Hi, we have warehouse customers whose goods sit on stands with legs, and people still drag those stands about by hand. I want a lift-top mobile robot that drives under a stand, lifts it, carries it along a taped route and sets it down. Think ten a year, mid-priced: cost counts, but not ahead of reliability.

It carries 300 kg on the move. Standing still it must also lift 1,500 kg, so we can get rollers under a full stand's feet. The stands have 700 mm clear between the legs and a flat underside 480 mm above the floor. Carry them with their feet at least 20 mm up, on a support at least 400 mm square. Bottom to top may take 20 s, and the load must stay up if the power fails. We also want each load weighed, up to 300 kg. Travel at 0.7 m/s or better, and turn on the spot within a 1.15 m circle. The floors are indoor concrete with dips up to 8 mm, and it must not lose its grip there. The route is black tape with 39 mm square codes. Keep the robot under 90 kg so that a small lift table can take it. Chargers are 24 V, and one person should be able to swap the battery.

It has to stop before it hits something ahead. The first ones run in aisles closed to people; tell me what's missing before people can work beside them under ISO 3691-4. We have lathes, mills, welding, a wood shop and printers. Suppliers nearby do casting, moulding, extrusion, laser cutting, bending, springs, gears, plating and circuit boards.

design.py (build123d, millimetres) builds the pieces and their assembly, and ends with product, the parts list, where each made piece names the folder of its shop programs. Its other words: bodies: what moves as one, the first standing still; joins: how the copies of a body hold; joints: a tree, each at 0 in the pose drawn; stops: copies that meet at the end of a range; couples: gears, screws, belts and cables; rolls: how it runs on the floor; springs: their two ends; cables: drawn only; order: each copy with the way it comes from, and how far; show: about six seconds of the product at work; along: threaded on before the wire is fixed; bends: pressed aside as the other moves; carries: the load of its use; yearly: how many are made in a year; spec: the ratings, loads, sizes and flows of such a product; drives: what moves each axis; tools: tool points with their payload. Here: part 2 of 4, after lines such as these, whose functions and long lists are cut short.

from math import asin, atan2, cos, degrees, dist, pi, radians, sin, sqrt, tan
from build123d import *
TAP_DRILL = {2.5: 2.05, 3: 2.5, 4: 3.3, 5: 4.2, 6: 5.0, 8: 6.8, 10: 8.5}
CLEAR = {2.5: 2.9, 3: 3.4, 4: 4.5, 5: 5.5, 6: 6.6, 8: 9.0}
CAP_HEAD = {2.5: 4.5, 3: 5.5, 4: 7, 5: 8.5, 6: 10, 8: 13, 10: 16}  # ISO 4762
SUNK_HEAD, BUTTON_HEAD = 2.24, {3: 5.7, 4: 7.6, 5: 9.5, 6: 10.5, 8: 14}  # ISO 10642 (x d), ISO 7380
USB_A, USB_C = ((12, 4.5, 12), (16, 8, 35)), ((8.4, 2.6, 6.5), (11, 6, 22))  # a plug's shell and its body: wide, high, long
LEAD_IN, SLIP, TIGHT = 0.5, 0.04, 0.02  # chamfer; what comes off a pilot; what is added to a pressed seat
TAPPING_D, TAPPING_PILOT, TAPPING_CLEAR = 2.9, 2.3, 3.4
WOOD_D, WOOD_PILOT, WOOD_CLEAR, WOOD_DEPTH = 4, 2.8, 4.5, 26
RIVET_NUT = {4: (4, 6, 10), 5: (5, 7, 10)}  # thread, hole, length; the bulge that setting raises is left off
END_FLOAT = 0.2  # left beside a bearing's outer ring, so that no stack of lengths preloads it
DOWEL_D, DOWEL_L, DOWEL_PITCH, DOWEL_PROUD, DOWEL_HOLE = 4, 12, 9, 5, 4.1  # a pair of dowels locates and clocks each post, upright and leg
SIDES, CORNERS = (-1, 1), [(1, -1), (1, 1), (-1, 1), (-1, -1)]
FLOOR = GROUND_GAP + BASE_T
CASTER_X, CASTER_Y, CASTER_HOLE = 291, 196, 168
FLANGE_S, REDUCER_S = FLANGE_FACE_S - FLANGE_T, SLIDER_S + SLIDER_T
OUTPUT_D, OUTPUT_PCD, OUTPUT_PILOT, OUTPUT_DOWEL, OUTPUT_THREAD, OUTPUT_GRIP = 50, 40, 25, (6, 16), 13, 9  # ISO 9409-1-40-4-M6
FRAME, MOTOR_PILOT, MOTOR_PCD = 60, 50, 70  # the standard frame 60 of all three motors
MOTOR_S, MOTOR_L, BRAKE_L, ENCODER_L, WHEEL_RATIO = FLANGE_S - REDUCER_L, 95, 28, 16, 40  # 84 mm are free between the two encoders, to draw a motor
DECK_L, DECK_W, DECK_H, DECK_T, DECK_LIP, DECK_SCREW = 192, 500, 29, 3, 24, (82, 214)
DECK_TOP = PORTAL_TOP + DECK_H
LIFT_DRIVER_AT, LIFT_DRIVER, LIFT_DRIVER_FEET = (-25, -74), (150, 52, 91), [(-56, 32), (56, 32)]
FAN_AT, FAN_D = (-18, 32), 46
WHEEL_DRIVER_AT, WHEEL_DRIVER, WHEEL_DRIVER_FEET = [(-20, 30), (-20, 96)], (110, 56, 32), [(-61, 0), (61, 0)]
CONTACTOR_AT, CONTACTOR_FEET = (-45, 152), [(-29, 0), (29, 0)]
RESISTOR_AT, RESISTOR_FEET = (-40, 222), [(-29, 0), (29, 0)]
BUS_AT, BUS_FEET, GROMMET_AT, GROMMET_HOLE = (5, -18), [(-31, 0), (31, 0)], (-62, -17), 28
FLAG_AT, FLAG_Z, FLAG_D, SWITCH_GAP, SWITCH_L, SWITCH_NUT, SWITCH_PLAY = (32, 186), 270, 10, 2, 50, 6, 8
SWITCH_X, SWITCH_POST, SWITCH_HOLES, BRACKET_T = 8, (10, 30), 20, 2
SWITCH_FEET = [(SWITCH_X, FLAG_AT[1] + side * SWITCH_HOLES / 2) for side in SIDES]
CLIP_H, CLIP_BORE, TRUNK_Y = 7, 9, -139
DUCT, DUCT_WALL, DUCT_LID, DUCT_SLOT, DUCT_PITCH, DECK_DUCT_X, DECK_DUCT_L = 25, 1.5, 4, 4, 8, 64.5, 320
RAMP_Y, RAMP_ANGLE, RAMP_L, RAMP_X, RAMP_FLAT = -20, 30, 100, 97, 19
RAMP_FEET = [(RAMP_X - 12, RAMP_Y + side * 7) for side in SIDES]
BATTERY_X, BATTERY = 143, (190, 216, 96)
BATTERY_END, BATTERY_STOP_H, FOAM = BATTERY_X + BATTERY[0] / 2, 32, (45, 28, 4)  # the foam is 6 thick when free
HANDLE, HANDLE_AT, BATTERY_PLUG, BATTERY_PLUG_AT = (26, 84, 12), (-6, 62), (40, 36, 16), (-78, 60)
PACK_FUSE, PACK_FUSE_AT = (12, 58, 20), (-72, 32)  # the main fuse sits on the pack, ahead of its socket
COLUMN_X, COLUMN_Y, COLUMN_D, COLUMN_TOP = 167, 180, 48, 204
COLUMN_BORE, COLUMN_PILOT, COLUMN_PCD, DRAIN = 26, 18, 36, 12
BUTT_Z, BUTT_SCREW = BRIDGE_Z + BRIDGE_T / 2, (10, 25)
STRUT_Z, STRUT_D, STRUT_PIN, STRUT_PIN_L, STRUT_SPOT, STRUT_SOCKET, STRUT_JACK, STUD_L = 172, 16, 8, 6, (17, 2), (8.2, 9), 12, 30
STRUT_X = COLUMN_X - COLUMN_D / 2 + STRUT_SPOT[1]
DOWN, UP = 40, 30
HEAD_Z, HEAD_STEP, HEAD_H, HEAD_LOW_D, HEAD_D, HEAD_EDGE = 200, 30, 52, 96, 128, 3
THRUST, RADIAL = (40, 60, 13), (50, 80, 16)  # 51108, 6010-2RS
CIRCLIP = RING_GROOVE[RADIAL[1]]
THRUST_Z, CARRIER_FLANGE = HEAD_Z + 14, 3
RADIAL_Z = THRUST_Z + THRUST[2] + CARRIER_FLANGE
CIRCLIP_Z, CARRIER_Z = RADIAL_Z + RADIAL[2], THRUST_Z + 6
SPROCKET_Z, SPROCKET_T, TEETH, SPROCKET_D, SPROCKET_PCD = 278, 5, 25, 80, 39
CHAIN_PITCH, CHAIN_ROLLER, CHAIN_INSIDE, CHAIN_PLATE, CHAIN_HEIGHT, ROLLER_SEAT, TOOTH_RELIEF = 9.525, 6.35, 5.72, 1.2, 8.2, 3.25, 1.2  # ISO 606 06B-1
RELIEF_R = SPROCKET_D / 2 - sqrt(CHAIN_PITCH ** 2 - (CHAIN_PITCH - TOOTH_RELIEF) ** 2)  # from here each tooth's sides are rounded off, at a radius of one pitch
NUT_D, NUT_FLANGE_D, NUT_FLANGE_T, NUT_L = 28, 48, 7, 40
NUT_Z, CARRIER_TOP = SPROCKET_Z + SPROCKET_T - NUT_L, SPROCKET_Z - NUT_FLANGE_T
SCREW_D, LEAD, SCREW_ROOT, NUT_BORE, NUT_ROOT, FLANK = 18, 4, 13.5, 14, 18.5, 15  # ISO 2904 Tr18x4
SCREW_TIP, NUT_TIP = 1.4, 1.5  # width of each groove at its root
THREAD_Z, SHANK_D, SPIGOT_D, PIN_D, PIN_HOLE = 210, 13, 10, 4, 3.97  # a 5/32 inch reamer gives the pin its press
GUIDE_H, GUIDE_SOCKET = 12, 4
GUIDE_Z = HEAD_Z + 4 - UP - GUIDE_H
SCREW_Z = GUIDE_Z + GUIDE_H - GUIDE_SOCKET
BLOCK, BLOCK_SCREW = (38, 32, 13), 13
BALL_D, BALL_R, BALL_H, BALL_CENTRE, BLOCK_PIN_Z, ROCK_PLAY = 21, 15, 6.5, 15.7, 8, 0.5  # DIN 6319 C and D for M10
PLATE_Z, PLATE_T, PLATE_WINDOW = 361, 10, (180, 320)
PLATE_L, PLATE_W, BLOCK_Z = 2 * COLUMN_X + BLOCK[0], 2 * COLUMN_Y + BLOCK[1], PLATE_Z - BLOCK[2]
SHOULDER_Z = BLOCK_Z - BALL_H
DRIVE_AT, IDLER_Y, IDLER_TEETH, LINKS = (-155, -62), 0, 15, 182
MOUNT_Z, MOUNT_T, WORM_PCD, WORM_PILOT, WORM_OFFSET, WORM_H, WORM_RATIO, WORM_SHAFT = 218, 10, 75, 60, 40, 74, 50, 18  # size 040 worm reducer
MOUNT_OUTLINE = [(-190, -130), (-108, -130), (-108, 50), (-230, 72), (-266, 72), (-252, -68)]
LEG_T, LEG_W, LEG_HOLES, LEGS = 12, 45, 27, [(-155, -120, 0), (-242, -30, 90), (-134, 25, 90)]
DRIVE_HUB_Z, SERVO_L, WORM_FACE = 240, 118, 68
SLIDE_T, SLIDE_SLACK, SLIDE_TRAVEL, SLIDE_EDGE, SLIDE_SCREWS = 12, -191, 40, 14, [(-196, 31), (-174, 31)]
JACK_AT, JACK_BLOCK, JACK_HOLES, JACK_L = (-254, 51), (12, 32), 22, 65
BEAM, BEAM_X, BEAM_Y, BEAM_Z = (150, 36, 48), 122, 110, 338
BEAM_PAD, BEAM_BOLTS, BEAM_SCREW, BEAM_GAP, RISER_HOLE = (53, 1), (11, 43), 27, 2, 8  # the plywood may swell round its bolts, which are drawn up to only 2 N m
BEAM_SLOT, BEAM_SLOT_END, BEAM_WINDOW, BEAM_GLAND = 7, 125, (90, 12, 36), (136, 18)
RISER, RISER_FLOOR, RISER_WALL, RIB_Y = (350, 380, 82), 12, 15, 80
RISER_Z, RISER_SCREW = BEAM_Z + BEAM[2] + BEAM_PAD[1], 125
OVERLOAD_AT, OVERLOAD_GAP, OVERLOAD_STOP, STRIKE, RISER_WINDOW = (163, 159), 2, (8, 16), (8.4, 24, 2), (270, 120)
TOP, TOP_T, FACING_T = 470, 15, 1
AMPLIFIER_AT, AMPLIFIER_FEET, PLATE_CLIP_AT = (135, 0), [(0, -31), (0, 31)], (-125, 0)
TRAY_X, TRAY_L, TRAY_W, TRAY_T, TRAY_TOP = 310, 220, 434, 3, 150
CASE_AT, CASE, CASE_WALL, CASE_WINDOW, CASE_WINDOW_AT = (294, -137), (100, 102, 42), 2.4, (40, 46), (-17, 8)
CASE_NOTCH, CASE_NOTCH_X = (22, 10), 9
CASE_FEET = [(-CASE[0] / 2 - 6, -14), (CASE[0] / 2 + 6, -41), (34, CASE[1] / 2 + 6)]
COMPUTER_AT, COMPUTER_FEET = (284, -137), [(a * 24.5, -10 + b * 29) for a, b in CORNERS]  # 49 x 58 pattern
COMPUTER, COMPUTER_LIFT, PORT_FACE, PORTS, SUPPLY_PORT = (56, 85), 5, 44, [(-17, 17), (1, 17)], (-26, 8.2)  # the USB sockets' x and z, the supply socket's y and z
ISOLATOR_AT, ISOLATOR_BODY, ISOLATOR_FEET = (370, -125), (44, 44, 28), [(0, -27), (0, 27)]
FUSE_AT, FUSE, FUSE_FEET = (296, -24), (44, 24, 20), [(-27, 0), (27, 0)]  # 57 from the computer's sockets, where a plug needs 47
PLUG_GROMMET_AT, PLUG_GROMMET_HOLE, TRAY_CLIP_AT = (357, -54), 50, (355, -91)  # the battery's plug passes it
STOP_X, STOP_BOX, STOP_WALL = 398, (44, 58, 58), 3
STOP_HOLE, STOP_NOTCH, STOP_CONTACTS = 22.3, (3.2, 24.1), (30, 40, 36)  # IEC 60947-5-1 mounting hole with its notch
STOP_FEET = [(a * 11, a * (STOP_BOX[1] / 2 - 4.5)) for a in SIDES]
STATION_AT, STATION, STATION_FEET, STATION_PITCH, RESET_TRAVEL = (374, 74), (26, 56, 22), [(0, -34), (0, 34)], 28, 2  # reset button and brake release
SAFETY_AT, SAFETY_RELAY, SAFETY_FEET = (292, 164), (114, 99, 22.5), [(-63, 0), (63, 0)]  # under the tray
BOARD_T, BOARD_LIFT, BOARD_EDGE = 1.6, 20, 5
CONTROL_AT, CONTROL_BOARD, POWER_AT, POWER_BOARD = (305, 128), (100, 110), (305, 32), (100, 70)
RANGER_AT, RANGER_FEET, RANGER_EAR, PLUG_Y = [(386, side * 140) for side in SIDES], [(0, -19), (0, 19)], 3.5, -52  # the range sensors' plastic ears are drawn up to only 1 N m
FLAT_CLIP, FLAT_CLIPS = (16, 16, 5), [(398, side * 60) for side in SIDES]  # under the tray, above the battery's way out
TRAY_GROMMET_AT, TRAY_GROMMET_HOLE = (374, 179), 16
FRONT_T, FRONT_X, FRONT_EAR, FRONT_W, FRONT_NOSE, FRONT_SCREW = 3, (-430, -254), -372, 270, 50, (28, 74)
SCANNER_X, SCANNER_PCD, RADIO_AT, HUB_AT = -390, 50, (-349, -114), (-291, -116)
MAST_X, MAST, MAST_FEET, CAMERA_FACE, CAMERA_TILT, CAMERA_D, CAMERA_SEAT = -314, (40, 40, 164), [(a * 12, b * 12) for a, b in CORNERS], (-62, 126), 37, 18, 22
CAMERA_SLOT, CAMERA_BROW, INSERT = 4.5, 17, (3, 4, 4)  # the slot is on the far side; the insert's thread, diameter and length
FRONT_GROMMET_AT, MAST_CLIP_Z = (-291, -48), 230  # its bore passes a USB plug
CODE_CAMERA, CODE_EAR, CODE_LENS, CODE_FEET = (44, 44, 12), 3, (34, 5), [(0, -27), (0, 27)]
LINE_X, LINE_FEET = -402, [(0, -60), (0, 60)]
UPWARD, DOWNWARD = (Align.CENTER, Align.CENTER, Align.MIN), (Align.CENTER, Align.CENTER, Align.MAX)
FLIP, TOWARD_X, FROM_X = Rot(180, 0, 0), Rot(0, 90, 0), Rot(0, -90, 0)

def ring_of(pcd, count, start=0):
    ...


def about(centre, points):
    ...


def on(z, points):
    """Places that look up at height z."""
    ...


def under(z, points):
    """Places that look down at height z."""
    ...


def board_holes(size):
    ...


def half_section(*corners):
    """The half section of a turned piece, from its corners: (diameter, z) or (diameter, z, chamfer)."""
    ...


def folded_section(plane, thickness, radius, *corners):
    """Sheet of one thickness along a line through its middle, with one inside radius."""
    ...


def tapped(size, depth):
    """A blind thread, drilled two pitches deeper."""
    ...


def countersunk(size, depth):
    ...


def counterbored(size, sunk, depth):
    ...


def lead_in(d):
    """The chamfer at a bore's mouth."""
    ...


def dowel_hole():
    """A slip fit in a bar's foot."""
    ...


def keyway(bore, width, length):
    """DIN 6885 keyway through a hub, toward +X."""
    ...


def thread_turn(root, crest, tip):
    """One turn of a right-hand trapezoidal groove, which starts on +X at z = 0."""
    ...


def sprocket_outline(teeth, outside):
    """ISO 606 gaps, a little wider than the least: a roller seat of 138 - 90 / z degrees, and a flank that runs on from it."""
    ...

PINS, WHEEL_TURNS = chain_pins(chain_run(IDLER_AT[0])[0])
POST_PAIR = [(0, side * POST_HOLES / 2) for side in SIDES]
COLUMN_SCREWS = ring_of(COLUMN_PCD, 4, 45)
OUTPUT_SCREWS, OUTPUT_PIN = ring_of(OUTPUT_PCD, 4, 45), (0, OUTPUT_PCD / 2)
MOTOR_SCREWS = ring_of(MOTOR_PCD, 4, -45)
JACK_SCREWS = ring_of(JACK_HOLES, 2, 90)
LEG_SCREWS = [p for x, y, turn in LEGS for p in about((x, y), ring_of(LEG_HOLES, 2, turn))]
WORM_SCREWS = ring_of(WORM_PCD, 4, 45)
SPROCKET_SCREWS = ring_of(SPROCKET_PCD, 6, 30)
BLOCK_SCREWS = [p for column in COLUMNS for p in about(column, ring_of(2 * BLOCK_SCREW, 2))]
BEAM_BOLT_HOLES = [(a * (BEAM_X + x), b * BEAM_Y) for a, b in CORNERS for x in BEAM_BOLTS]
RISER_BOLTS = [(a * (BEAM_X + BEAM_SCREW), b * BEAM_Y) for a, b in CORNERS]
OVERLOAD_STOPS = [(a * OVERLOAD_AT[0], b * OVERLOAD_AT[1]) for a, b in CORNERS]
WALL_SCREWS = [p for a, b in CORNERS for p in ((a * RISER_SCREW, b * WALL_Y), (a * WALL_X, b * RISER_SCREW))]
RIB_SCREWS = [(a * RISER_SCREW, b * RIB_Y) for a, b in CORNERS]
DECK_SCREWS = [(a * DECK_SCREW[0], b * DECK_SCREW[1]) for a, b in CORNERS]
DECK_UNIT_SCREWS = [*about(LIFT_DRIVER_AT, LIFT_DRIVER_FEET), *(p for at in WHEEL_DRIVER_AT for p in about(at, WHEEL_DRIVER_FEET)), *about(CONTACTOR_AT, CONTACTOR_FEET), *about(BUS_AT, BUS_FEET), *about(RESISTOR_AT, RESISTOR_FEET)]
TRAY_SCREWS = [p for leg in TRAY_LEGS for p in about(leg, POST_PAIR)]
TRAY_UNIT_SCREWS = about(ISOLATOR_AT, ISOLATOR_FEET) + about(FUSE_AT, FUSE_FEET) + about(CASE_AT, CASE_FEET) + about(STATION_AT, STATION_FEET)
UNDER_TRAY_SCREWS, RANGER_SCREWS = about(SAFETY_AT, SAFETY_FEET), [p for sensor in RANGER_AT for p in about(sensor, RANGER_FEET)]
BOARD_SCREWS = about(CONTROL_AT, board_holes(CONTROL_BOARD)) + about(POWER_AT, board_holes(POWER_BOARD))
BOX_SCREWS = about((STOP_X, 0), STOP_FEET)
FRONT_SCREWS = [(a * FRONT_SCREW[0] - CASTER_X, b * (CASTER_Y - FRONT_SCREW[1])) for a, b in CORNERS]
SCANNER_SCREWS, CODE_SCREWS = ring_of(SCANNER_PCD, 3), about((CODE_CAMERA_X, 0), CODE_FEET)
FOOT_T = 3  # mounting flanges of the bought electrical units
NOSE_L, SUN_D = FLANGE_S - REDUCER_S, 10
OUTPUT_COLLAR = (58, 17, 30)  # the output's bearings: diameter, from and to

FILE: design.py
def make_wheel_reducer_output():
    collar, near, far = OUTPUT_COLLAR
    with BuildPart() as output:
        revolve(half_section((0, near), (collar, near), (collar, far), (OUTPUT_D, far), (OUTPUT_D, NOSE_L, LEAD_IN), (OUTPUT_PILOT, NOSE_L, LEAD_IN), (OUTPUT_PILOT, NOSE_L - 5), (0, NOSE_L - 5)), Axis.Z)
        with Locations(*on(NOSE_L, OUTPUT_SCREWS)):
            Hole(6 / 2, OUTPUT_THREAD)
        with Locations((*OUTPUT_PIN, NOSE_L)):
            Hole(OUTPUT_DOWEL[0] / 2 + 0.02, 7)
    return output.part


def make_reducer_input():
    """The keyed hub and the sun's shaft; the motor's face is z = 0."""
    tip = REDUCER_S + OUTPUT_COLLAR[1] - MOTOR_S - 0.5
    with BuildPart() as hub:
        revolve(half_section((14.02, 5, LEAD_IN), (29.9, 5), (29.9, 35), (SUN_D, 35), (SUN_D, tip), (0, tip), (0, 31), (14.02, 31)), Axis.Z)
        keyway(14, 5, 31)
    return hub.part


def motor_case(length):
    """A flanged motor: its face is z = 0, and its corners are cut back for the screws."""
    notch = 2 * (FRAME / 2 - MOTOR_SCREWS[1][0]) + 9
    with BuildPart() as case:
        with BuildSketch():
            Rectangle(FRAME, FRAME)
            with Locations(*((a * FRAME / 2, b * FRAME / 2) for a, b in CORNERS)):
                RectangleRounded(notch, notch, 4, mode=Mode.SUBTRACT)
        extrude(amount=-length)
        with BuildSketch():
            RectangleRounded(FRAME, FRAME, 4)
        extrude(amount=-8)
        Cylinder((MOTOR_PILOT - SLIP) / 2, 3, align=UPWARD)
        Hole(14.1 / 2)
        with Locations((0, 0, -length / 2)):
            Cylinder(FRAME / 4 + 0.4, length - 30 + 0.2, mode=Mode.SUBTRACT)
        with Locations(*MOTOR_SCREWS):
            Hole(CLEAR[4] / 2)
        with Locations((0, FRAME / 2, 18 - length)):
            Box(22, 24, 22)  # keyed plug for phases and encoder
    return case.part


def motor_rotor(length, tail):
    with BuildPart() as rotor:
        revolve(half_section((0, -length - tail), (14, -length - tail), (14, 15 - length), (FRAME / 2, 15 - length), (FRAME / 2, -15), (14, -15), (14, 29, LEAD_IN), (0, 29)), Axis.Z)
        with BuildSketch(Plane.YZ):
            with Locations((0, 17)):
                SlotOverall(20, 4.98, rotation=90)
        extrude(amount=9)  # DIN 6885 key
    return rotor.part


def make_wheel_motor():
    return motor_case(MOTOR_L)


def make_wheel_rotor():
    return motor_rotor(MOTOR_L, BRAKE_L + ENCODER_L - 6)


BRAKE_D = 56


def make_wheel_brake():
    with BuildPart() as brake:
        revolve(half_section((14.1, 0), (BRAKE_D, 0, 2), (BRAKE_D, BRAKE_L), (14.1, BRAKE_L)), Axis.Z)
    return brake.part


def make_wheel_encoder():
    with BuildPart() as encoder:
        revolve(half_section((0, 0), (50, 0, 2), (50, ENCODER_L), (14.1, ENCODER_L), (14.1, 4), (0, 4)), Axis.Z)
    return encoder.part


# ---------------------------------------------------------------- lift columns
def make_column():
    """Its set screw points to the caster, along +X."""
    top, floor, pilot, d = COLUMN_TOP - FLOOR, GUIDE_Z - DOWN - FLOOR, COLUMN_PILOT - SLIP, COLUMN_D - SLIP
    with BuildPart() as column:
        revolve(half_section((DRAIN, -5), (pilot, -5, LEAD_IN), (pilot, 0), (d, 0, LEAD_IN), (d, top, LEAD_IN), (COLUMN_BORE, top, LEAD_IN), (COLUMN_BORE, floor), (DRAIN, floor)), Axis.Z)
        with Locations(*under(0, COLUMN_SCREWS)):
            tapped(6, 17)
        with Locations(*on(top, COLUMN_SCREWS)):
            tapped(5, 14)
        with Locations(Pos(COLUMN_D / 2, 0, BUTT_Z - FLOOR) * TOWARD_X):
            Hole(BUTT_SCREW[0] / 2, COLUMN_D / 2)
            Hole(TAP_DRILL[BUTT_SCREW[0]] / 2)
        with Locations(Pos(-COLUMN_D / 2, 0, STRUT_Z - FLOOR) * FROM_X):
            for d, depth in (STRUT_SPOT, STRUT_SOCKET):
                Hole(d / 2, depth)
    return column.part


def make_strut():
    """A pin at z = 0; at the other end a stud, whose nut is jacked against the column."""
    length = 2 * STRUT_X - STRUT_JACK
    with BuildPart() as strut:
        revolve(half_section((0, -STRUT_PIN_L), (STRUT_PIN, -STRUT_PIN_L, LEAD_IN), (STRUT_PIN, 0), (STRUT_D, 0, LEAD_IN), (STRUT_D, length, LEAD_IN), (0, length)), Axis.Z)
        with Locations((0, 0, length)):
            tapped(8, 14)
    return strut.part


def make_head():
    socket, thrust, radial, groove = (z - HEAD_Z for z in (COLUMN_TOP, THRUST_Z, RADIAL_Z - END_FLOAT, CIRCLIP_Z))
    race, lip = THRUST[1] + 0.3, groove + CIRCLIP[1]
    with BuildPart() as head:
        revolve(half_section((COLUMN_D, 0, LEAD_IN), (HEAD_LOW_D, 0, 1), (HEAD_LOW_D, HEAD_STEP), (HEAD_D, HEAD_STEP, 1), (HEAD_D, HEAD_H), (RADIAL[1], HEAD_H, 1), (RADIAL[1], lip), (CIRCLIP[0], lip), (CIRCLIP[0], groove),
                             (RADIAL[1], groove), (RADIAL[1], radial), (74, radial), (74, thrust + 6), (race, thrust + 6, LEAD_IN), (race, thrust), (SCREW_D + 2, thrust), (SCREW_D + 2, socket), (COLUMN_D, socket)), Axis.Z)
        fillet(head.edges().group_by(Axis.Z)[-1].sort_by(SortBy.RADIUS)[-1], HEAD_EDGE)
        with Locations(*on(thrust, COLUMN_SCREWS)):
            counterbored(5, 5.5, thrust)
    return head.part


def make_nut_carrier():
    flange, seat, above, top = (z - CARRIER_Z for z in (THRUST_Z + THRUST[2], RADIAL_Z, CIRCLIP_Z, CARRIER_TOP))
    spigot, journal, neck = THRUST[0] + TIGHT, RADIAL[0] + TIGHT, RADIAL[0] - 0.4
    with BuildPart() as carrier:
        revolve(half_section((NUT_D, 0, LEAD_IN), (spigot, 0, LEAD_IN), (spigot, flange), (58, flange), (58, seat), (journal, seat), (journal, above), (neck, above + 1), (neck, top, LEAD_IN), (NUT_D, top, LEAD_IN)), Axis.Z)
        with Locations(*on(top, SPROCKET_SCREWS)):
            tapped(5, 10)
    return carrier.part


def nut_blank():
    flange, d = CARRIER_TOP - NUT_Z, NUT_D - SLIP
    with BuildPart() as nut:
        revolve(half_section((NUT_BORE, 0), (d, 0, LEAD_IN), (d, flange), (NUT_FLANGE_D, flange, LEAD_IN), (NUT_FLANGE_D, flange + NUT_FLANGE_T, LEAD_IN), (d, flange + NUT_FLANGE_T), (d, NUT_L, LEAD_IN), (NUT_BORE, NUT_L)), Axis.Z)
        with Locations(*SPROCKET_SCREWS):
            Hole(CLEAR[5] / 2)
    return nut.part


NUT_GROOVE = (THREAD_Z + LEAD / 2 - NUT_Z) % LEAD  # where the nut's groove crosses +X: half a lead from the screw's


def make_lift_nut():
    groove = thread_turn(NUT_ROOT, NUT_BORE - 0.4, NUT_TIP)
    with BuildPart() as nut:
        add(nut_blank())
        for k in range(-2, NUT_L // LEAD + 1):
            add(Pos(0, 0, NUT_GROOVE + k * LEAD) * groove, mode=Mode.SUBTRACT, clean=False)
    return nut.part


def screw_blank():
    """z = 0 is where the thread begins."""
    foot, shoulder, top, spigot, shank = SCREW_Z - THREAD_Z, SHOULDER_Z - THREAD_Z, PLATE_Z - THREAD_Z - 0.5, SPIGOT_D - SLIP, SHANK_D - SLIP
    with BuildPart() as screw:
        revolve(half_section((0, foot), (shank, foot, LEAD_IN), (shank, 0), (SCREW_D, 0, 1), (SCREW_D, shoulder, 1), (spigot, shoulder), (spigot, top, LEAD_IN), (0, top)), Axis.Z)
        with Locations((0, 0, foot)):
            tapped(8, 14)
        with Locations(Pos(0, 0, BLOCK_Z + BLOCK_PIN_Z - THREAD_Z) * Rot(90, 0, 0)):
            Hole((PIN_D + ROCK_PLAY) / 2)
    return screw.part


SCREW_TURNS = int((SHOULDER_Z - THREAD_Z) // LEAD) + 2


def make_lift_screw():
    groove = thread_turn(SCREW_ROOT, SCREW_D + 0.4, SCREW_TIP)
    with BuildPart() as screw:
        add(screw_blank())
        for k in range(-1, SCREW_TURNS):
            add(Pos(0, 0, k * LEAD) * groove, mode=Mode.SUBTRACT, clean=False)
    return screw.part


def make_screw_guide():
    """Runs in the column, and is the lift's hard stop both ways."""
    d, floor = COLUMN_BORE - 0.1, GUIDE_H - GUIDE_SOCKET
    with BuildPart() as guide:
        revolve(half_section((0, 0), (d, 0, LEAD_IN), (d, GUIDE_H, LEAD_IN), (SHANK_D, GUIDE_H, LEAD_IN), (SHANK_D, floor), (0, floor)), Axis.Z)
        with Locations(FLIP):
            countersunk(8, GUIDE_H)
    return guide.part


def make_screw_block():
    with BuildPart() as block:
        Box(*BLOCK, align=UPWARD)
        Hole((SPIGOT_D + ROCK_PLAY) / 2)
        with Locations(FLIP):
            lead_in(SPIGOT_D + ROCK_PLAY)
        with Locations(*ring_of(2 * BLOCK_SCREW, 2)):
            Hole(5 / 2)
        with Locations(Pos(0, 0, BLOCK_PIN_Z) * Rot(90, 0, 0)):
            Hole(PIN_HOLE / 2)
    return block.part


def spherical_washer(bore, side):
    """The hollow seat (side -1) or the washer that rocks in it (side 1); the screw's shoulder is z = 0."""
    with BuildPart() as washer:
        Cylinder(BALL_D / 2, BALL_H, align=UPWARD)
        with Locations((0, 0, BALL_CENTRE)):
            Sphere(BALL_R, mode=Mode.INTERSECT if side > 0 else Mode.SUBTRACT)
        Hole(bore / 2)
    return washer.part


def make_ball_seat():
    return spherical_washer(SPIGOT_D + 2, -1)


def make_ball_washer():
    return spherical_washer(SPIGOT_D + 0.5, 1)


def make_sprocket():
    tip, (low, high) = SPROCKET_D / 2, (TOOTH_RELIEF, SPROCKET_T - TOOTH_RELIEF)
    with BuildPart() as sprocket:
        extrude(sprocket_outline(TEETH, SPROCKET_D), amount=SPROCKET_T)
        with BuildSketch(Plane.XZ):
            for face, land in ((0, low), (SPROCKET_T, high)):
                with BuildLine():
                    TangentArc((RELIEF_R, face), (tip, land), tangent=(1, 0))
                    Polyline((tip, land), (tip + 1, land), (tip + 1, 2 * face - land), (RELIEF_R, 2 * face - land), (RELIEF_R, face))
                make_face()
        revolve(axis=Axis.Z, mode=Mode.SUBTRACT)
        Hole(NUT_D / 2)
        with Locations(*SPROCKET_SCREWS):
            Hole(CLEAR[5] / 2)
    return sprocket.part


def make_chain():
    """Rollers between inner and outer plates; z = 0 is its middle plane."""
    links = list(zip(PINS, PINS[1:] + PINS[:1]))
    places = [Location(((p[0] + q[0]) / 2, (p[1] + q[1]) / 2), degrees(atan2(q[1] - p[1], q[0] - p[0]))) for p, q in links]
    with BuildPart() as link:
        with BuildSketch(*(Plane.XY.offset(side * (CHAIN_INSIDE + CHAIN_PLATE) / 2) for side in SIDES)):
            SlotCenterToCenter(CHAIN_PITCH, CHAIN_HEIGHT)
        extrude(amount=CHAIN_PLATE / 2, both=True)
        with Locations(*ring_of(CHAIN_PITCH, 2)):
            Cylinder(CHAIN_ROLLER / 2, CHAIN_INSIDE)
    with BuildPart() as plates:
        with BuildSketch(*(Plane.XY.offset(side * (CHAIN_INSIDE + 2.8 * CHAIN_PLATE) / 2) for side in SIDES)):
            SlotCenterToCenter(CHAIN_PITCH, CHAIN_HEIGHT - 1)
        extrude(amount=CHAIN_PLATE * 0.6, both=True)
    with BuildPart() as chain:
        add([place * (plates if k % 2 else link).part for k, place in enumerate(places)], clean=False)
    return chain.part


# ---------------------------------------------------------------- lift drive
def make_motor_plate():
    with BuildPart() as plate:
        with BuildSketch() as plan:
            Polygon(*MOUNT_OUTLINE, align=None)
            fillet(plan.vertices(), 12)
        extrude(amount=MOUNT_T)
        with Locations(DRIVE_AT):
            Hole(WORM_PILOT / 2)
            with Locations(*WORM_SCREWS):
                Hole(CLEAR[6] / 2)
        with Locations(*on(MOUNT_T, LEG_SCREWS)):
            countersunk(6, MOUNT_T)
        for size, points in ((6, SLIDE_SCREWS), (5, about(JACK_AT, JACK_SCREWS))):
            with Locations(*points):
                Hole(size / 2)
    return plate.part


def make_motor_leg():
    with BuildPart() as leg:
        Box(LEG_W, LEG_T, MOUNT_Z - FLOOR, align=UPWARD)
        with Locations(*on(MOUNT_Z - FLOOR, ring_of(LEG_HOLES, 2)), *under(0, ring_of(LEG_HOLES, 2))):
            tapped(6, 17)
        with Locations(*under(0, ring_of(DOWEL_PITCH, 2))):
            dowel_hole()
    return leg.part


WORM_COLLAR = (34, 40, 48)  # the worm's fixed bearing: diameter, from and to
WORM_INPUT = Pos(-WORM_OFFSET, WORM_FACE, -WORM_H / 2) * Rot(90, 0, 0)


def make_worm_reducer():
    """The output face is z = 0; the worm runs along Y."""
    with BuildPart() as case:
        with BuildSketch():
            with Locations((-11, 0)):
                RectangleRounded(118, 96, 16)
        extrude(amount=-WORM_H)
        Cylinder((WORM_PILOT - SLIP) / 2, 2.5, align=UPWARD)
        with BuildSketch(Plane(WORM_INPUT)):
            RectangleRounded(FRAME, FRAME, 4)
        extrude(amount=WORM_FACE - 44)
        Hole(30 / 2)
        with Locations((0, 0, -WORM_H / 2)):
            Cylinder(25.2, 20.2, mode=Mode.SUBTRACT)
        with Locations(*WORM_SCREWS):
            Hole(6 / 2, 12)
        with Locations(WORM_INPUT):
            Hole(MOTOR_PILOT / 2, 4)
            Hole(28 / 2, WORM_FACE + 25)
            with Locations((0, 0, sum(WORM_COLLAR[1:]) / 2)):
                Cylinder(WORM_COLLAR[0] / 2 + 0.1, WORM_COLLAR[2] - WORM_COLLAR[1] + 0.1, mode=Mode.SUBTRACT)
            with Locations(*MOTOR_SCREWS):
                Hole(4 / 2, 12)
    return case.part


def make_worm_output():
    """The worm wheel on its single output shaft, with the key in it."""
    shoulder, top, d = DRIVE_HUB_Z - MOUNT_Z, SPROCKET_Z + SPROCKET_T - MOUNT_Z - 0.5, WORM_SHAFT - SLIP / 2
    with BuildPart() as shaft:
        revolve(half_section((0, -WORM_H), (29.9, -WORM_H), (29.9, -WORM_H / 2 - 10), (50, -WORM_H / 2 - 10), (50, 10 - WORM_H / 2), (29.9, 10 - WORM_H / 2), (29.9, 3), (26, 3), (26, shoulder), (d, shoulder), (d, top, LEAD_IN), (0, top)), Axis.Z)
        with BuildSketch(Plane.YZ):
            with Locations((0, (shoulder + top) / 2)):
                SlotOverall(32, 5.98, rotation=90)
        extrude(amount=WORM_SHAFT / 2 + 2.5)
        with Locations((0, 0, top)):
            Hole(6 / 2, 16)
    return shaft.part


def make_worm():
    collar, near, far = WORM_COLLAR
    with BuildPart() as worm:
        revolve(half_section((14.02, 5), (27.9, 5), (27.9, near), (collar, near), (collar, far), (27.9, far), (27.9, WORM_FACE + 24), (0, WORM_FACE + 24), (0, 31), (14.02, 31)), Axis.Z)
        keyway(14, 5, 31)
    return worm.part


def make_lift_motor():
    return motor_case(SERVO_L)


def make_lift_rotor():
    return motor_rotor(SERVO_L, -2)


def make_drive_hub():
    face, d = SPROCKET_Z - DRIVE_HUB_Z, NUT_D - SLIP
    with BuildPart() as hub:
        revolve(half_section((WORM_SHAFT, 0, LEAD_IN), (32, 0, LEAD_IN), (32, face - 8), (NUT_FLANGE_D + 1, face - 8, LEAD_IN), (NUT_FLANGE_D + 1, face, LEAD_IN), (d, face), (d, face + SPROCKET_T, LEAD_IN), (WORM_SHAFT, face + SPROCKET_T)), Axis.Z)
        keyway(WORM_SHAFT, 6, face + SPROCKET_T)
        with Locations(*SPROCKET_SCREWS):
            Hole(5 / 2)
    return hub.part


END_WASHER_T = 5


def make_end_washer():
    with BuildPart() as washer:
        revolve(half_section((0, 0), (29, 0, LEAD_IN), (29, END_WASHER_T, LEAD_IN), (0, END_WASHER_T)), Axis.Z)
        with Locations((0, 0, END_WASHER_T)):
            countersunk(6, END_WASHER_T)
    return washer.part


SLIDE_Z, IDLER_W = MOUNT_Z + MOUNT_T, 9
STUD_Z, IDLER_Z = SLIDE_Z + SLIDE_T, SPROCKET_Z + (SPROCKET_T - IDLER_W) / 2


def make_idler_slide():
    """Its origin lies under the idler. The jack screw runs through its ear, and on beside it."""
    (first, y), (last, _) = about((-SLIDE_SLACK, -IDLER_Y), SLIDE_SCREWS)
    last, ear, edge = last + SLIDE_TRAVEL, JACK_AT[1] - IDLER_Y, SLIDE_EDGE
    with BuildPart() as slide:
        with BuildSketch() as plan:
            Polygon((-edge, -edge), (edge, -edge), (last + 10, y - edge), (last + 10, y + edge), (0, y + edge), (0, ear + 7), (-edge, ear + 7), align=None)
            fillet(plan.vertices(), 3.5)
            with Locations(((first + last) / 2, y)):
                SlotCenterToCenter(last - first, CLEAR[6], mode=Mode.SUBTRACT)
        extrude(amount=SLIDE_T)
        with Locations(FLIP):
            countersunk(8, SLIDE_T)
        with Locations(Pos(-edge, ear, SLIDE_T / 2) * FROM_X):
            Hole(6 / 2, 2 * edge)
    return slide.part


def make_jack_block():
    with BuildPart() as block:
        Box(*JACK_BLOCK, SLIDE_T, align=UPWARD)
        with Locations(*JACK_SCREWS):
            Hole(CLEAR[5] / 2)
        with Locations(Pos(0, 0, SLIDE_T / 2) * TOWARD_X):
            Hole(CLEAR[6] / 2)
    return block.part


def make_idler_stud():
    seat = IDLER_Z - STUD_Z
    with BuildPart() as stud:
        revolve(half_section((0, 0), (27, 0, LEAD_IN), (27, seat - 6, 3), (16, seat - 6), (16, seat, LEAD_IN), (0, seat)), Axis.Z)
        with Locations(FLIP):
            tapped(8, 12)
        with Locations((0, 0, seat)):
            tapped(10, 14)
    return stud.part


def make_idler():
    with BuildPart() as idler:
        extrude(sprocket_outline(IDLER_TEETH, 49.3), amount=SPROCKET_T / 2, both=True)
        Cylinder(16, IDLER_W)
        Hole(17 / 2)
    return idler.part


# ---------------------------------------------------------------- platform
def make_lift_plate():
    with BuildPart() as plate:
        with BuildSketch():
            RectangleRounded(PLATE_L, PLATE_W, 2)
            RectangleRounded(*PLATE_WINDOW, 30, mode=Mode.SUBTRACT)
        extrude(amount=PLATE_T)
        for d, points in ((CLEAR[5], BLOCK_SCREWS + [FLAG_AT]), (8, BEAM_BOLT_HOLES + OVERLOAD_STOPS), (4, about(AMPLIFIER_AT, AMPLIFIER_FEET))):
            with Locations(*points):
                Hole(d / 2)
    return plate.part


def make_load_beam():
    """A bought load cell, folded like a hairpin round the lift plate's edge: the lower arm is bolted under it, and the upper arm carries the riser."""
    length, width, height = BEAM
    low, mouth, throat = PLATE_Z - BEAM_Z, PLATE_T + BEAM_GAP, PLATE_L / 2 - BEAM_X + 4
    with BuildPart() as beam:
        with BuildSketch(Plane.XZ):
            Polygon((0, 0), (length, 0), (length, height), (BEAM_PAD[0] + 8, height), (BEAM_PAD[0], height + BEAM_PAD[1]), (0, height + BEAM_PAD[1]), align=None)
            with Locations((0, low + mouth / 2)):
                RectangleRounded(2 * throat, mouth, BEAM_SLOT / 2, mode=Mode.SUBTRACT)
                SlotOverall(2 * BEAM_SLOT_END, BEAM_SLOT, mode=Mode.SUBTRACT)
            with Locations(BEAM_WINDOW[:2]):
                SlotOverall(BEAM_WINDOW[2], BEAM_SLOT, mode=Mode.SUBTRACT)
        extrude(amount=width / 2, both=True)
        with Locations(*under(0, [(x, 0) for x in BEAM_BOLTS])):
            counterbored(8, 12, low)
        with Locations((BEAM_SCREW, 0, height + BEAM_PAD[1])):
            Hole(6 / 2, height + BEAM_PAD[1] - low - mouth)
        with Locations(*(Pos(BEAM_GLAND[0], side * width / 2, BEAM_GLAND[1]) * Rot(-side * 90, 0, 0) for side in SIDES)):
            Hole(4, 3)  # cable entry, used on the inner side
    return beam.part

def wood_screw_hole(depth):
    CounterSinkHole(WOOD_CLEAR / 2, WOOD_D, depth, 90)


def make_riser_floor():
    with BuildPart() as floor:
        with BuildSketch():
            Rectangle(*RISER[:2])
            RectangleRounded(*RISER_WINDOW, 20, mode=Mode.SUBTRACT)
        extrude(amount=RISER_FLOOR)
        with Locations(*under(0, WALL_SCREWS + RIB_SCREWS)):
            wood_screw_hole(RISER_FLOOR)
        with Locations(*RISER_BOLTS):
            Hole(RISER_HOLE / 2)
    return floor.part


WALL_H = RISER[2] - RISER_FLOOR
SIDE_WALL_L, END_WALL_L, RIB_L = RISER[0], RISER[1] - 2 * RISER_WALL, RISER[0] - 2 * RISER_WALL


def riser_board(length, screwed_on_top):
    with BuildPart() as board:
        Box(length, RISER_WALL, WALL_H, align=UPWARD)
        with Locations(*under(0, ring_of(2 * RISER_SCREW, 2)), *(on(WALL_H, ring_of(2 * RISER_SCREW, 2)) if screwed_on_top else [])):
            Hole(WOOD_PILOT / 2, WOOD_DEPTH)
    return board.part


def make_riser_side():
    return riser_board(SIDE_WALL_L, True)


def make_riser_end():
    return riser_board(END_WALL_L, True)


def make_riser_rib():
    return riser_board(RIB_L, False)


def make_top_panel():
    with BuildPart() as panel:
        Box(TOP, TOP, TOP_T, align=UPWARD)
        with Locations(*on(TOP_T, WALL_SCREWS)):
            wood_screw_hole(TOP_T)
    return panel.part


def make_facing():
    with BuildPart() as facing:
        Box(TOP, TOP, FACING_T, align=UPWARD)
    return facing.part


def make_flag():
    """Hangs from the lift plate; the two limit switches see its lower end."""
    with BuildPart() as flag:
        revolve(half_section((0, 0), (FLAG_D, 0, LEAD_IN), (FLAG_D, PLATE_Z - FLAG_Z, LEAD_IN), (0, PLATE_Z - FLAG_Z)), Axis.Z)
        with Locations((0, 0, PLATE_Z - FLAG_Z)):
            tapped(5, 12)
    return flag.part


# ---------------------------------------------------------------- sheet pieces
def make_deck():
    x, low, high = (DECK_L - DECK_T) / 2, DECK_T / 2, DECK_H - DECK_T / 2
    with BuildPart() as deck:
        extrude(folded_section(Plane.XZ, DECK_T, DECK_T, (DECK_LIP - DECK_L / 2, low), (-x, low), (-x, high), (x, high), (x, low), (DECK_L / 2 - DECK_LIP, low)), amount=DECK_W / 2, both=True)
        with Locations(*DECK_SCREWS):
            Hole(CLEAR[4] / 2, DECK_T)
        for d, points in ((8, DECK_SCREWS), (CLEAR[4], SWITCH_FEET), (RIVET_NUT[4][1], DECK_UNIT_SCREWS + RAMP_FEET), (GROMMET_HOLE, [GROMMET_AT])):
            with Locations(*on(DECK_H, points)):
                Hole(d / 2, DECK_T)
    return deck.part


SWITCH_Z = [FLAG_Z - DOWN + 2, FLAG_Z + UP - 2]


def make_switch_post():
    """Each switch is set in its slot to trip 2 mm before the hard stop."""
    with BuildPart() as bar:
        Box(*SWITCH_POST, SWITCH_Z[1] + 15 - DECK_TOP, align=UPWARD)
        with BuildSketch(Plane.YZ):
            with Locations(*((0, z - DECK_TOP) for z in SWITCH_Z)):
                SlotCenterToCenter(SWITCH_PLAY, 12.4, rotation=90)
        extrude(amount=SWITCH_POST[0], both=True, mode=Mode.SUBTRACT)
        with Locations(*under(0, ring_of(SWITCH_HOLES, 2, 90))):
            tapped(4, 9)
    return bar.part


RAMP_SLOPE = Pos(RAMP_X, RAMP_Y, DECK_TOP + BRACKET_T / 2) * Rot(0, RAMP_ANGLE, 0)


def make_duct_ramp():
    foot = (RAMP_L * cos(radians(RAMP_ANGLE)), BRACKET_T / 2 - RAMP_L * sin(radians(RAMP_ANGLE)))
    with BuildPart() as ramp:
        extrude(folded_section(Plane.XZ, BRACKET_T, BRACKET_T, (-RAMP_FLAT, BRACKET_T / 2), (0, BRACKET_T / 2), foot), amount=DUCT / 2, both=True)
        with Locations(*((x - RAMP_X, y - RAMP_Y) for x, y in RAMP_FEET)):
            Hole(CLEAR[4] / 2)
    return ramp.part


def make_tray():
    """Its origin lies under the robot's middle."""
    holes = ((CLEAR[4], TRAY_SCREWS), (TAPPING_CLEAR, BOX_SCREWS), (RIVET_NUT[4][1], TRAY_UNIT_SCREWS + UNDER_TRAY_SCREWS), (3, BOARD_SCREWS), (2.5, about(COMPUTER_AT, COMPUTER_FEET)),
             (4, RANGER_SCREWS), (TRAY_GROMMET_HOLE, [TRAY_GROMMET_AT]), (PLUG_GROMMET_HOLE, [PLUG_GROMMET_AT]))
    with BuildPart() as tray:
        with BuildSketch():
            with Locations((TRAY_X, 0)):
                RectangleRounded(TRAY_L, TRAY_W, 2)
        extrude(amount=TRAY_T)
        for d, points in holes:
            with Locations(*points):
                Hole(d / 2)
    return tray.part


def make_sensor_plate():
    """Its origin lies under the robot's middle."""
    half = [(FRONT_X[1], FRONT_W / 2), (FRONT_EAR, FRONT_W / 2), (FRONT_EAR, FRONT_NOSE + 30), (FRONT_X[0], FRONT_NOSE - 20)]
    with BuildPart() as plate:
        with BuildSketch() as plan:
            Polygon(*half, *((x, -y) for x, y in half[::-1]), align=None)
            fillet(plan.vertices(), 4)
        extrude(amount=FRONT_T)
        for d, points in ((CLEAR[4], FRONT_SCREWS + CODE_SCREWS), (CLEAR[3], about((SCANNER_X, 0), SCANNER_SCREWS) + about((MAST_X, 0), MAST_FEET)), (GROMMET_HOLE, [FRONT_GROMMET_AT])):
            with Locations(*points):
                Hole(d / 2)
    return plate.part


# ---------------------------------------------------------------- printed pieces and boards
CAMERA_AXIS = Pos(CAMERA_FACE[0], 0, CAMERA_FACE[1]) * Rot(0, -90 - CAMERA_TILT, 0)  # Z looks forward and down
CAMERA_LOCK = Pos(CAMERA_BROW, 0, -CAMERA_SEAT / 2) * TOWARD_X  # from the camera's axis


def make_camera_mast():
    """The camera's lead is laid in through the slot; then the camera slides into its seat, where a set screw holds it."""
    half, (x, z), tilt = MAST[0] / 2, CAMERA_FACE, radians(CAMERA_TILT)
    brow, chin = ((x - way * CAMERA_BROW * sin(tilt), z + way * CAMERA_BROW * cos(tilt)) for way in (1, -1))
    with BuildPart() as mast:
        with BuildSketch(Plane.XZ) as side:
            Polygon((-half, 0), (half, 0), (half, MAST[2]), (-2 * half, MAST[2]), brow, chin, (-half, chin[1] - 4), align=None)
            fillet(side.vertices().group_by(Axis.Y)[-1], 10)
            fillet(side.vertices().sort_by(Axis.X)[:2], 3)
        extrude(amount=MAST[1] / 2, both=True)
        for d, depth in ((CAMERA_D + 0.2, CAMERA_SEAT), (8, MAST[2])):
            with BuildSketch(Plane(CAMERA_AXIS)):
                Circle(d / 2)
                Polygon((0.35 * d, 0.35 * d), (0, 0.7 * d), (-0.35 * d, 0.35 * d), align=None)  # teardrop roof
            extrude(amount=-depth, mode=Mode.SUBTRACT)
        with Locations(CAMERA_AXIS):
            Box(CAMERA_SLOT, MAST[1], MAST[2], align=(Align.CENTER, Align.MIN, Align.MAX), mode=Mode.SUBTRACT)
        with Locations(CAMERA_AXIS * CAMERA_LOCK):
            Hole(CLEAR[INSERT[0]] / 2, CAMERA_BROW)
            Hole(INSERT[1] / 2, INSERT[2] + 1)
        with Locations(*MAST_FEET):
            Hole(TAPPING_PILOT / 2, 18)
    return mast.part


def printed_box(size, wall):
    """Open below."""
    with BuildPart() as box:
        with BuildSketch():
            RectangleRounded(*size[:2], 5)
        extrude(amount=size[2])
        chamfer(box.edges().group_by(Axis.Z)[-1], 1.2)
        with BuildSketch():
            RectangleRounded(size[0] - 2 * wall, size[1] - 2 * wall, 5 - wall)
        extrude(amount=size[2] - wall, mode=Mode.SUBTRACT)
    return box.part


def make_computer_case():
    with BuildPart() as case:
        add(printed_box(CASE, CASE_WALL))
        with BuildSketch():
            with Locations(*CASE_FEET):
                RectangleRounded(15, 15, 1.5)
                Circle(CLEAR[4] / 2, mode=Mode.SUBTRACT)
        extrude(amount=FOOT_T)
        with Locations((*CASE_WINDOW_AT, CASE[2])):
            Box(*CASE_WINDOW, 3 * CASE_WALL, mode=Mode.SUBTRACT)
        with Locations((COMPUTER_AT[0] - CASE_AT[0], CASE[1] / 2)):
            Box(56, 3 * CASE_WALL, 26, align=UPWARD, mode=Mode.SUBTRACT)  # ports and air outlet
        with Locations((CASE_NOTCH_X, CASE[1] / 2)):
            Box(CASE_NOTCH[0], 2 * CASE_NOTCH[1], CASE[2], align=UPWARD, mode=Mode.SUBTRACT)
        with Locations((CASE[0] / 2, SUPPLY_PORT[0])):
            Box(3 * CASE_WALL, 20, 22, align=UPWARD, mode=Mode.SUBTRACT)  # supply lead
    return case.part


def make_stop_box():
    with BuildPart() as box:
        add(printed_box(STOP_BOX, STOP_WALL))
        with BuildSketch():
            with Locations(*((x + 4 * x / abs(x), y + 4 * y / abs(y)) for x, y in STOP_FEET)):
                RectangleRounded(18, 15, 3)
            RectangleRounded(STOP_BOX[0] - STOP_WALL, STOP_BOX[1] - STOP_WALL, 5 - STOP_WALL / 2, mode=Mode.INTERSECT)
        extrude(amount=STOP_BOX[2] - STOP_WALL)
        with Locations(*STOP_FEET):
            Hole(TAPPING_PILOT / 2, 13)
        Hole(STOP_HOLE / 2)
        with Locations((0, 0, STOP_BOX[2])):
            Box(STOP_NOTCH[1] - STOP_HOLE / 2, STOP_NOTCH[0], STOP_WALL, align=(Align.MIN, Align.CENTER, Align.MAX), mode=Mode.SUBTRACT)
        Box(2 * STOP_BOX[0], 16, 22, align=UPWARD, mode=Mode.SUBTRACT)  # leads
    return box.part


def bare_board(size):
    with BuildPart() as board:
        Box(*size, BOARD_T, align=UPWARD)
        with Locations(*board_holes(size)):
            Hole(3.2 / 2)
    return board.part


def make_control_board():
    return bare_board(CONTROL_BOARD)


def make_power_board():
    return bare_board(POWER_BOARD)


# ---------------------------------------------------------------- bought electrical units
def footed_unit(size, feet, corner=2, ear=FOOT_T):
    """A case with a mounting ear for an M4 screw at each foot."""
    with BuildPart() as unit:
        with BuildSketch():
            RectangleRounded(*size[:2], corner)
        extrude(amount=size[2])
        with BuildSketch():
            for x, y in feet:
                with Locations((x, y)):
                    RectangleRounded(12, 14, 2)
        extrude(amount=ear)
        with Locations(*feet):
            Hole(CLEAR[4] / 2, ear)
    return unit.part


def make_lift_driver():
    length, width, height = LIFT_DRIVER
    with BuildPart() as driver:
        add(footed_unit(LIFT_DRIVER, LIFT_DRIVER_FEET))
        with BuildSketch(Plane.XZ.offset(width / 2)):
            with Locations((0, height / 2 - 6)):
                with GridLocations(0, 7, 1, 10):
                    Rectangle(length, 3.5)
            with Locations(FAN_AT):
                Rectangle(FAN_D + 8, FAN_D + 8, mode=Mode.SUBTRACT)
                Circle(FAN_D / 2)
                Circle(9, mode=Mode.SUBTRACT)
        extrude(amount=-12, mode=Mode.SUBTRACT)  # heat sink fins round the fan
    return driver.part


def make_fan_guard():
    with BuildPart() as guard:
        with BuildSketch():
            for r in (FAN_D / 2, FAN_D / 2 - 5.5, FAN_D / 2 - 11, FAN_D / 2 - 16.5):
                Circle(r)
                Circle(r - 1.5, mode=Mode.SUBTRACT)
            with PolarLocations(17, 4, 45):
                Rectangle(23, 1.5)
        extrude(amount=1.5)
        with PolarLocations(20 / cos(pi / 4), 4, 45):
            Cylinder(3.5, 3, align=UPWARD)
    return guard.part


def make_terminal_strip(poles, pitch):
    with BuildPart() as strip:
        Box(poles * pitch + 3, 12, 11, align=UPWARD)
        with Locations((0, 0, 11)):
            with GridLocations(pitch, 0, poles, 1):
                Hole(2, 3)
        with Locations(Pos(0, -6, 5) * Rot(90, 0, 0)):
            with GridLocations(pitch, 0, poles, 1):
                Hole(2, 3)
    return strip.part


def make_wheel_driver():
    with BuildPart() as driver:
        add(footed_unit(WHEEL_DRIVER, WHEEL_DRIVER_FEET))
        with Locations((0, 0, WHEEL_DRIVER[2])):
            with GridLocations(0, 6, 1, 8):
                Box(50, 3, 16, mode=Mode.SUBTRACT)
            with GridLocations(86, 0, 2, 1):
                Box(12, 44, 8, align=UPWARD)  # keyed plugs
    return driver.part


def make_contactor():
    with BuildPart() as contactor:
        add(footed_unit((48, 42, 48), CONTACTOR_FEET, 10))
        with Locations(*on(48, ring_of(24, 2))):
            Cylinder(5, 8, align=UPWARD)
    return contactor.part


def make_bus_block():
    return footed_unit((52, 26, 22), BUS_FEET)


def make_fuse():
    return footed_unit(FUSE, FUSE_FEET)


def make_resistor():
    return footed_unit((48, 16, 16), RESISTOR_FEET)


def make_safety_relay():
    """It lies on its side, on two ears that hold it 1 mm clear of the tray."""
    with BuildPart() as relay:
        add(footed_unit((*SAFETY_RELAY[:2], SAFETY_RELAY[2] + 1), SAFETY_FEET))
        Box(*SAFETY_RELAY[:2], 1, align=UPWARD, mode=Mode.SUBTRACT)
    return relay.part


def make_station():
    with BuildPart() as station:
        add(footed_unit(STATION, STATION_FEET, 4))
        with Locations(*on(STATION[2], ring_of(STATION_PITCH, 2, 90))):
            Hole(12.1 / 2, 10.1)
    return station.part


def make_reset_button():
    with BuildPart() as button:
        revolve(half_section((0, RESET_TRAVEL - 10), (12, RESET_TRAVEL - 10), (12, 3, 1), (0, 3)), Axis.Z)
    return button.part


def make_release_knob():
    with BuildPart() as knob:
        with BuildSketch():
            SlotOverall(18, 6, rotation=90)
        extrude(amount=7)
        Cylinder(12 / 2, 10, align=DOWNWARD)
    return knob.part


def make_isolator():
    with BuildPart() as isolator:
        add(footed_unit(ISOLATOR_BODY, ISOLATOR_FEET, 6))
        with Locations((0, 0, ISOLATOR_BODY[2])):
            Hole(12.1 / 2, 10.1)
    return isolator.part


def make_isolator_knob():
    with BuildPart() as knob:
        Cylinder(20, 7, align=UPWARD)
        with BuildSketch():
            SlotOverall(46, 14, rotation=70)
        extrude(amount=17)
        fillet(knob.edges().group_by(Axis.Z)[-1], 3)
        Cylinder(12 / 2, 10, align=DOWNWARD)
    return knob.part


def make_amplifier():
    return footed_unit((40, 52, 18), AMPLIFIER_FEET)


def make_code_camera():
    """It hangs under the sensor plate, on two tapped ears that hold it clear of the mast's screws."""
    with BuildPart() as camera:
        with BuildSketch(Plane.XY.offset(-CODE_EAR)):
            RectangleRounded(*CODE_CAMERA[:2], 2)
        extrude(amount=-CODE_CAMERA[2])
        with Locations((0, 0, -CODE_EAR - CODE_CAMERA[2])):
            Cylinder(CODE_LENS[0] / 2, CODE_LENS[1], align=DOWNWARD)  # lens in its ring light
        with Locations(*CODE_FEET):
            Box(12, 12, CODE_EAR + 4, align=DOWNWARD)
            Hole(4 / 2)
    return camera.part


def make_line_sensor():
    return footed_unit((22, 110, 12), LINE_FEET)


def make_range_sensor():
    with BuildPart() as sensor:
        add(footed_unit((24, 28, 22), RANGER_FEET, ear=RANGER_EAR))
        with Locations(Pos(12, 0, 12) * Rot(0, 90, 0)):
            Cylinder(8, 8, align=UPWARD)
    return sensor.part


def make_battery():
    with BuildPart() as battery:
        Box(*BATTERY, align=UPWARD)
        fillet(battery.edges(), 4)
        with BuildSketch(Plane.XY.offset(HANDLE_AT[1])):
            with Locations((BATTERY[0] / 2, HANDLE_AT[0])):
                RectangleRounded(2 * HANDLE[0], HANDLE[1], 10)
                RectangleRounded(2 * HANDLE[0] - 10, HANDLE[1] - 10, 5, mode=Mode.SUBTRACT)
        extrude(amount=HANDLE[2] / 2, both=True)
        with Locations((BATTERY[0] / 2, *BATTERY_PLUG_AT)):
            Box(*BATTERY_PLUG, mode=Mode.SUBTRACT)  # shrouded socket
        with BuildSketch(Plane.YZ.offset(BATTERY[0] / 2)):
            with Locations(PACK_FUSE_AT):
                RectangleRounded(*PACK_FUSE[1:], 4)
        extrude(amount=PACK_FUSE[0])  # the main fuse under its cover
    return battery.part


def make_battery_plug():
    """A third of it stands in the battery's socket."""
    with BuildPart() as plug:
        Box(*BATTERY_PLUG)
        with Locations((BATTERY_PLUG[0] / 2, 0)):
            Box(BATTERY_PLUG[0] - 2, BATTERY_PLUG[1] + 2, BATTERY_PLUG[2] + 2)
    return plug.part


def make_usb_plug(shell, body):
    """The socket's mouth is z = 0."""
    with BuildPart() as plug:
        Box(*body, align=UPWARD)
        fillet(plug.edges().filter_by(Axis.Z), 2)
        Box(*shell, align=DOWNWARD)
    return plug.part


def make_foam():
    with BuildPart() as foam:
        Box(*FOAM, align=UPWARD)
    return foam.part


USB_SOCKETS = [Pos(x, PORT_FACE, z) * Rot(-90, 0, 0) for x, z in PORTS]  # on the computer, Z outward
SUPPLY_SOCKET = Pos(COMPUTER[0] / 2, *SUPPLY_PORT) * TOWARD_X * Rot(0, 0, 90)


def make_computer():
    """Board, spacers, ports, heat sink and fan."""
    with BuildPart() as computer:
        with Locations(*COMPUTER_FEET):
            Cylinder(2.75, COMPUTER_LIFT, align=UPWARD)
        with Locations((0, 0, COMPUTER_LIFT)):
            Box(*COMPUTER, BOARD_T, align=UPWARD)
        with Locations((0, PORT_FACE - 10, COMPUTER_LIFT + BOARD_T)):
            Box(52, 20, 15, align=UPWARD)
        with Locations(*USB_SOCKETS):
            Box(*USB_A[0], align=DOWNWARD, mode=Mode.SUBTRACT)
        with Locations(SUPPLY_SOCKET):
            Box(*(size + 1.2 for size in USB_C[0]), align=DOWNWARD)
            Box(*USB_C[0], align=DOWNWARD, mode=Mode.SUBTRACT)
        with Locations((-1, -6, 6.6)):
            Box(40, 44, 28, align=UPWARD)
        with BuildSketch(Plane.XY.offset(34.6)):
            with Locations((-1, -6)):
                Circle(18.5)
                Circle(8, mode=Mode.SUBTRACT)
        extrude(amount=-6, mode=Mode.SUBTRACT)
        with Locations(*COMPUTER_FEET):
            Hole(CLEAR[2.5] / 2)
    return computer.part


def make_stop_switch():
    """The bezel's underside is z = 0; its lug lies in the hole's notch."""
    with BuildPart() as switch:
        revolve(half_section((0, -20), (20, -20), (20, -10), (22, -10), (22, 0), (30, 0), (30, 8, 1), (16.1, 8), (16.1, 0), (0, 0)), Axis.Z)
        Box(STOP_NOTCH[1] - STOP_HOLE / 2 - 0.2, STOP_NOTCH[0] - 0.2, STOP_WALL - 0.5, align=(Align.MIN, Align.CENTER, Align.MAX))
    return switch.part


def make_stop_contacts():
    """Three contact blocks on the collar that clips over the switch's barrel; its top is z = 0."""
    with BuildPart() as contacts:
        Box(*STOP_CONTACTS, align=DOWNWARD)
        Hole(20 / 2, 10)
        with Locations((0, 0, -STOP_CONTACTS[2])):
            with GridLocations(STOP_CONTACTS[0] / 3, 0, 2, 1):
                Box(0.6, STOP_CONTACTS[1], 22, align=UPWARD, mode=Mode.SUBTRACT)
    return contacts.part


STOP_TRAVEL = 4


def make_stop_button():
    with BuildPart() as button:
        revolve(half_section((0, STOP_TRAVEL), (16, STOP_TRAVEL), (16, 13), (34, 13), (40, 18), (40, 32), (0, 32)), Axis.Z)
        fillet(button.edges().group_by(Axis.Z)[-1], 5)
    return button.part


def make_charge_plug():
    with BuildPart() as plug:
        with BuildSketch(Plane.YZ) as face:
            Rectangle(16, 18)
            chamfer(face.vertices().group_by(Axis.Y)[-1], 3)
        extrude(amount=16)
        with Locations(*(Pos(16, 0, side * 3.6) * Rot(0, 90, 0) for side in SIDES)):
            Hole(2, 8)
    return plug.part


def make_scanner():
    with BuildPart() as scanner:
        revolve(half_section((0, 0), (76, 0, 1), (76, 11, 2), (66, 11), (66, 13), (72, 13), (70, 42), (0, 42)), Axis.Z)
        fillet(scanner.edges().group_by(Axis.Z)[-1], 5)
        with Locations(*SCANNER_SCREWS):
            Hole(3 / 2, 7)
    return scanner.part


def make_camera():
    with BuildPart() as camera:
        revolve(half_section((0, -CAMERA_SEAT), (CAMERA_D, -CAMERA_SEAT, 1), (CAMERA_D, 72, 1), (13, 72), (13, 69), (0, 69)), Axis.Z)
    return camera.part


def make_radio():
    with BuildPart() as radio:
        with BuildSketch():
            RectangleRounded(38, 40, 3)
        extrude(amount=10)
        with Locations(Pos(-4, 16, 6) * Rot(0, -80, -12)):
            Cone(3.8, 2.5, 62, align=UPWARD)  # whip
    return radio.part


def make_sensor_hub():
    with BuildPart() as hub:
        with BuildSketch():
            RectangleRounded(40, 30, 2)
        extrude(amount=14)
    return hub.part


def make_limit_switch():
    """Threaded M12 x 1 from end to end; the sensing face is z = 0."""
    return make_stud(12, SWITCH_L)


def make_cable_clip():
    """The cables run along X."""
    with BuildPart() as clip:
        Box(16, 16, 2, align=UPWARD)
        with BuildSketch(Plane.YZ):
            with Locations((0, CLIP_H)):
                RectangleRounded(12, 12, 4)
                Circle(CLIP_BORE / 2, mode=Mode.SUBTRACT)
        extrude(amount=3, both=True)
    return clip.part


def make_flat_clip():
    """The lead runs along Y."""
    with BuildPart() as clip:
        Box(*FLAT_CLIP, align=UPWARD)
        with Locations(Pos(0, 0, FLAT_CLIP[2] / 2) * Rot(90, 0, 0)):
            Hole(3.4 / 2)
    return clip.part


def make_grommet(hole, sheet):
    """The sheet's top is z = 0."""
    bore, lip = hole - 5, 1.1 * hole
    with BuildPart() as grommet:
        revolve(half_section((bore, -sheet - 2, 0.8), (lip, -sheet - 2, 0.8), (lip, -sheet), (hole, -sheet), (hole, 0), (lip, 0), (lip, 2, 0.8), (bore, 2, 0.8)), Axis.Z)
    return grommet.part


def duct(length, openings=(), screws=()):
    """Slotted duct with its lid, along X. openings: (x, width, side, lid cut too) where fingers are broken out; screws: heads that its floor clears."""
    with BuildPart() as run:
        Box(length, DUCT, DUCT, align=UPWARD)
        with Locations((0, 0, DUCT / 2)):
            Box(length, DUCT - 2 * DUCT_WALL, DUCT - 2 * DUCT_WALL, mode=Mode.SUBTRACT)
        with BuildSketch(Plane.XZ):
            with Locations((0, DUCT / 2)):
                with GridLocations(DUCT_PITCH, 0, int(length / DUCT_PITCH) - 1, 1):
                    Rectangle(DUCT_SLOT, 13)
        extrude(amount=DUCT, both=True, mode=Mode.SUBTRACT)
        with Locations(*((0, side * DUCT / 2, DUCT - DUCT_LID) for side in SIDES)):
            Box(length, 1, 0.8, mode=Mode.SUBTRACT)  # the lid's seam
        for x, width, side, lid in openings:
            with Locations((x, side * DUCT / 2, DUCT_WALL)):
                Box(width, 2 * DUCT if lid else 6, DUCT if lid else DUCT - 2 * DUCT_WALL, align=UPWARD, mode=Mode.SUBTRACT)
        for x in screws:
            with Locations((x, 0)):
                Hole(4.5, DUCT_WALL)
    return run.part


REAR_DUCT_L = (TRAY_W - STOP_BOX[1]) / 2
REAR_DUCT_Y = (TRAY_W - REAR_DUCT_L) / 2


def make_inner_duct():
    return duct(TRAY_W, [(RAMP_Y, 28, 0, True)], sorted({y for _, y in TRAY_SCREWS}))


def make_rear_duct():
    return duct(REAR_DUCT_L, [], [CASTER_Y - REAR_DUCT_Y + y for _, y in POST_PAIR])


def make_side_duct():
    return duct(TRAY_L - 2 * DUCT)


def make_deck_duct():
    return duct(DECK_DUCT_L, [(RAMP_Y, 52, 0, True), (132, 36, 1, False)])


def make_ramp_duct():
    return duct(RAMP_L - 2)


# ---------------------------------------------------------------- standard parts
def screw_body(d, length, head, key, socket_top):
    with BuildPart() as screw:
        revolve(half_section((0, -length), (d, -length, min(0.12 * d, 0.6)), *head), Axis.Z)
        with BuildSketch(Plane.XY.offset(socket_top)):
            RegularPolygon(key / 2, 6, major_radius=False)
        extrude(amount=-0.4 * d, mode=Mode.SUBTRACT)
    return screw.part


def make_cap_screw(d, length):
    return screw_body(d, length, [(d, 0), (CAP_HEAD[d], 0), (CAP_HEAD[d], d, d / 10), (0, d)], 0.8 * d, d)


def make_button_screw(d, length):
    head, high = BUTTON_HEAD[d], 0.55 * d
    return screw_body(d, length, [(d, 0), (head, 0), (head, 0.15 * high), (0.9 * head, 0.4 * high), (0.8 * d, high), (0, high)], 0.6 * d, high)


def make_sunk_screw(d, length):
    return screw_body(d, length, [(d, (1 - SUNK_HEAD) * d / 2), (SUNK_HEAD * d, 0), (0, 0)], 0.62 * d, 0)
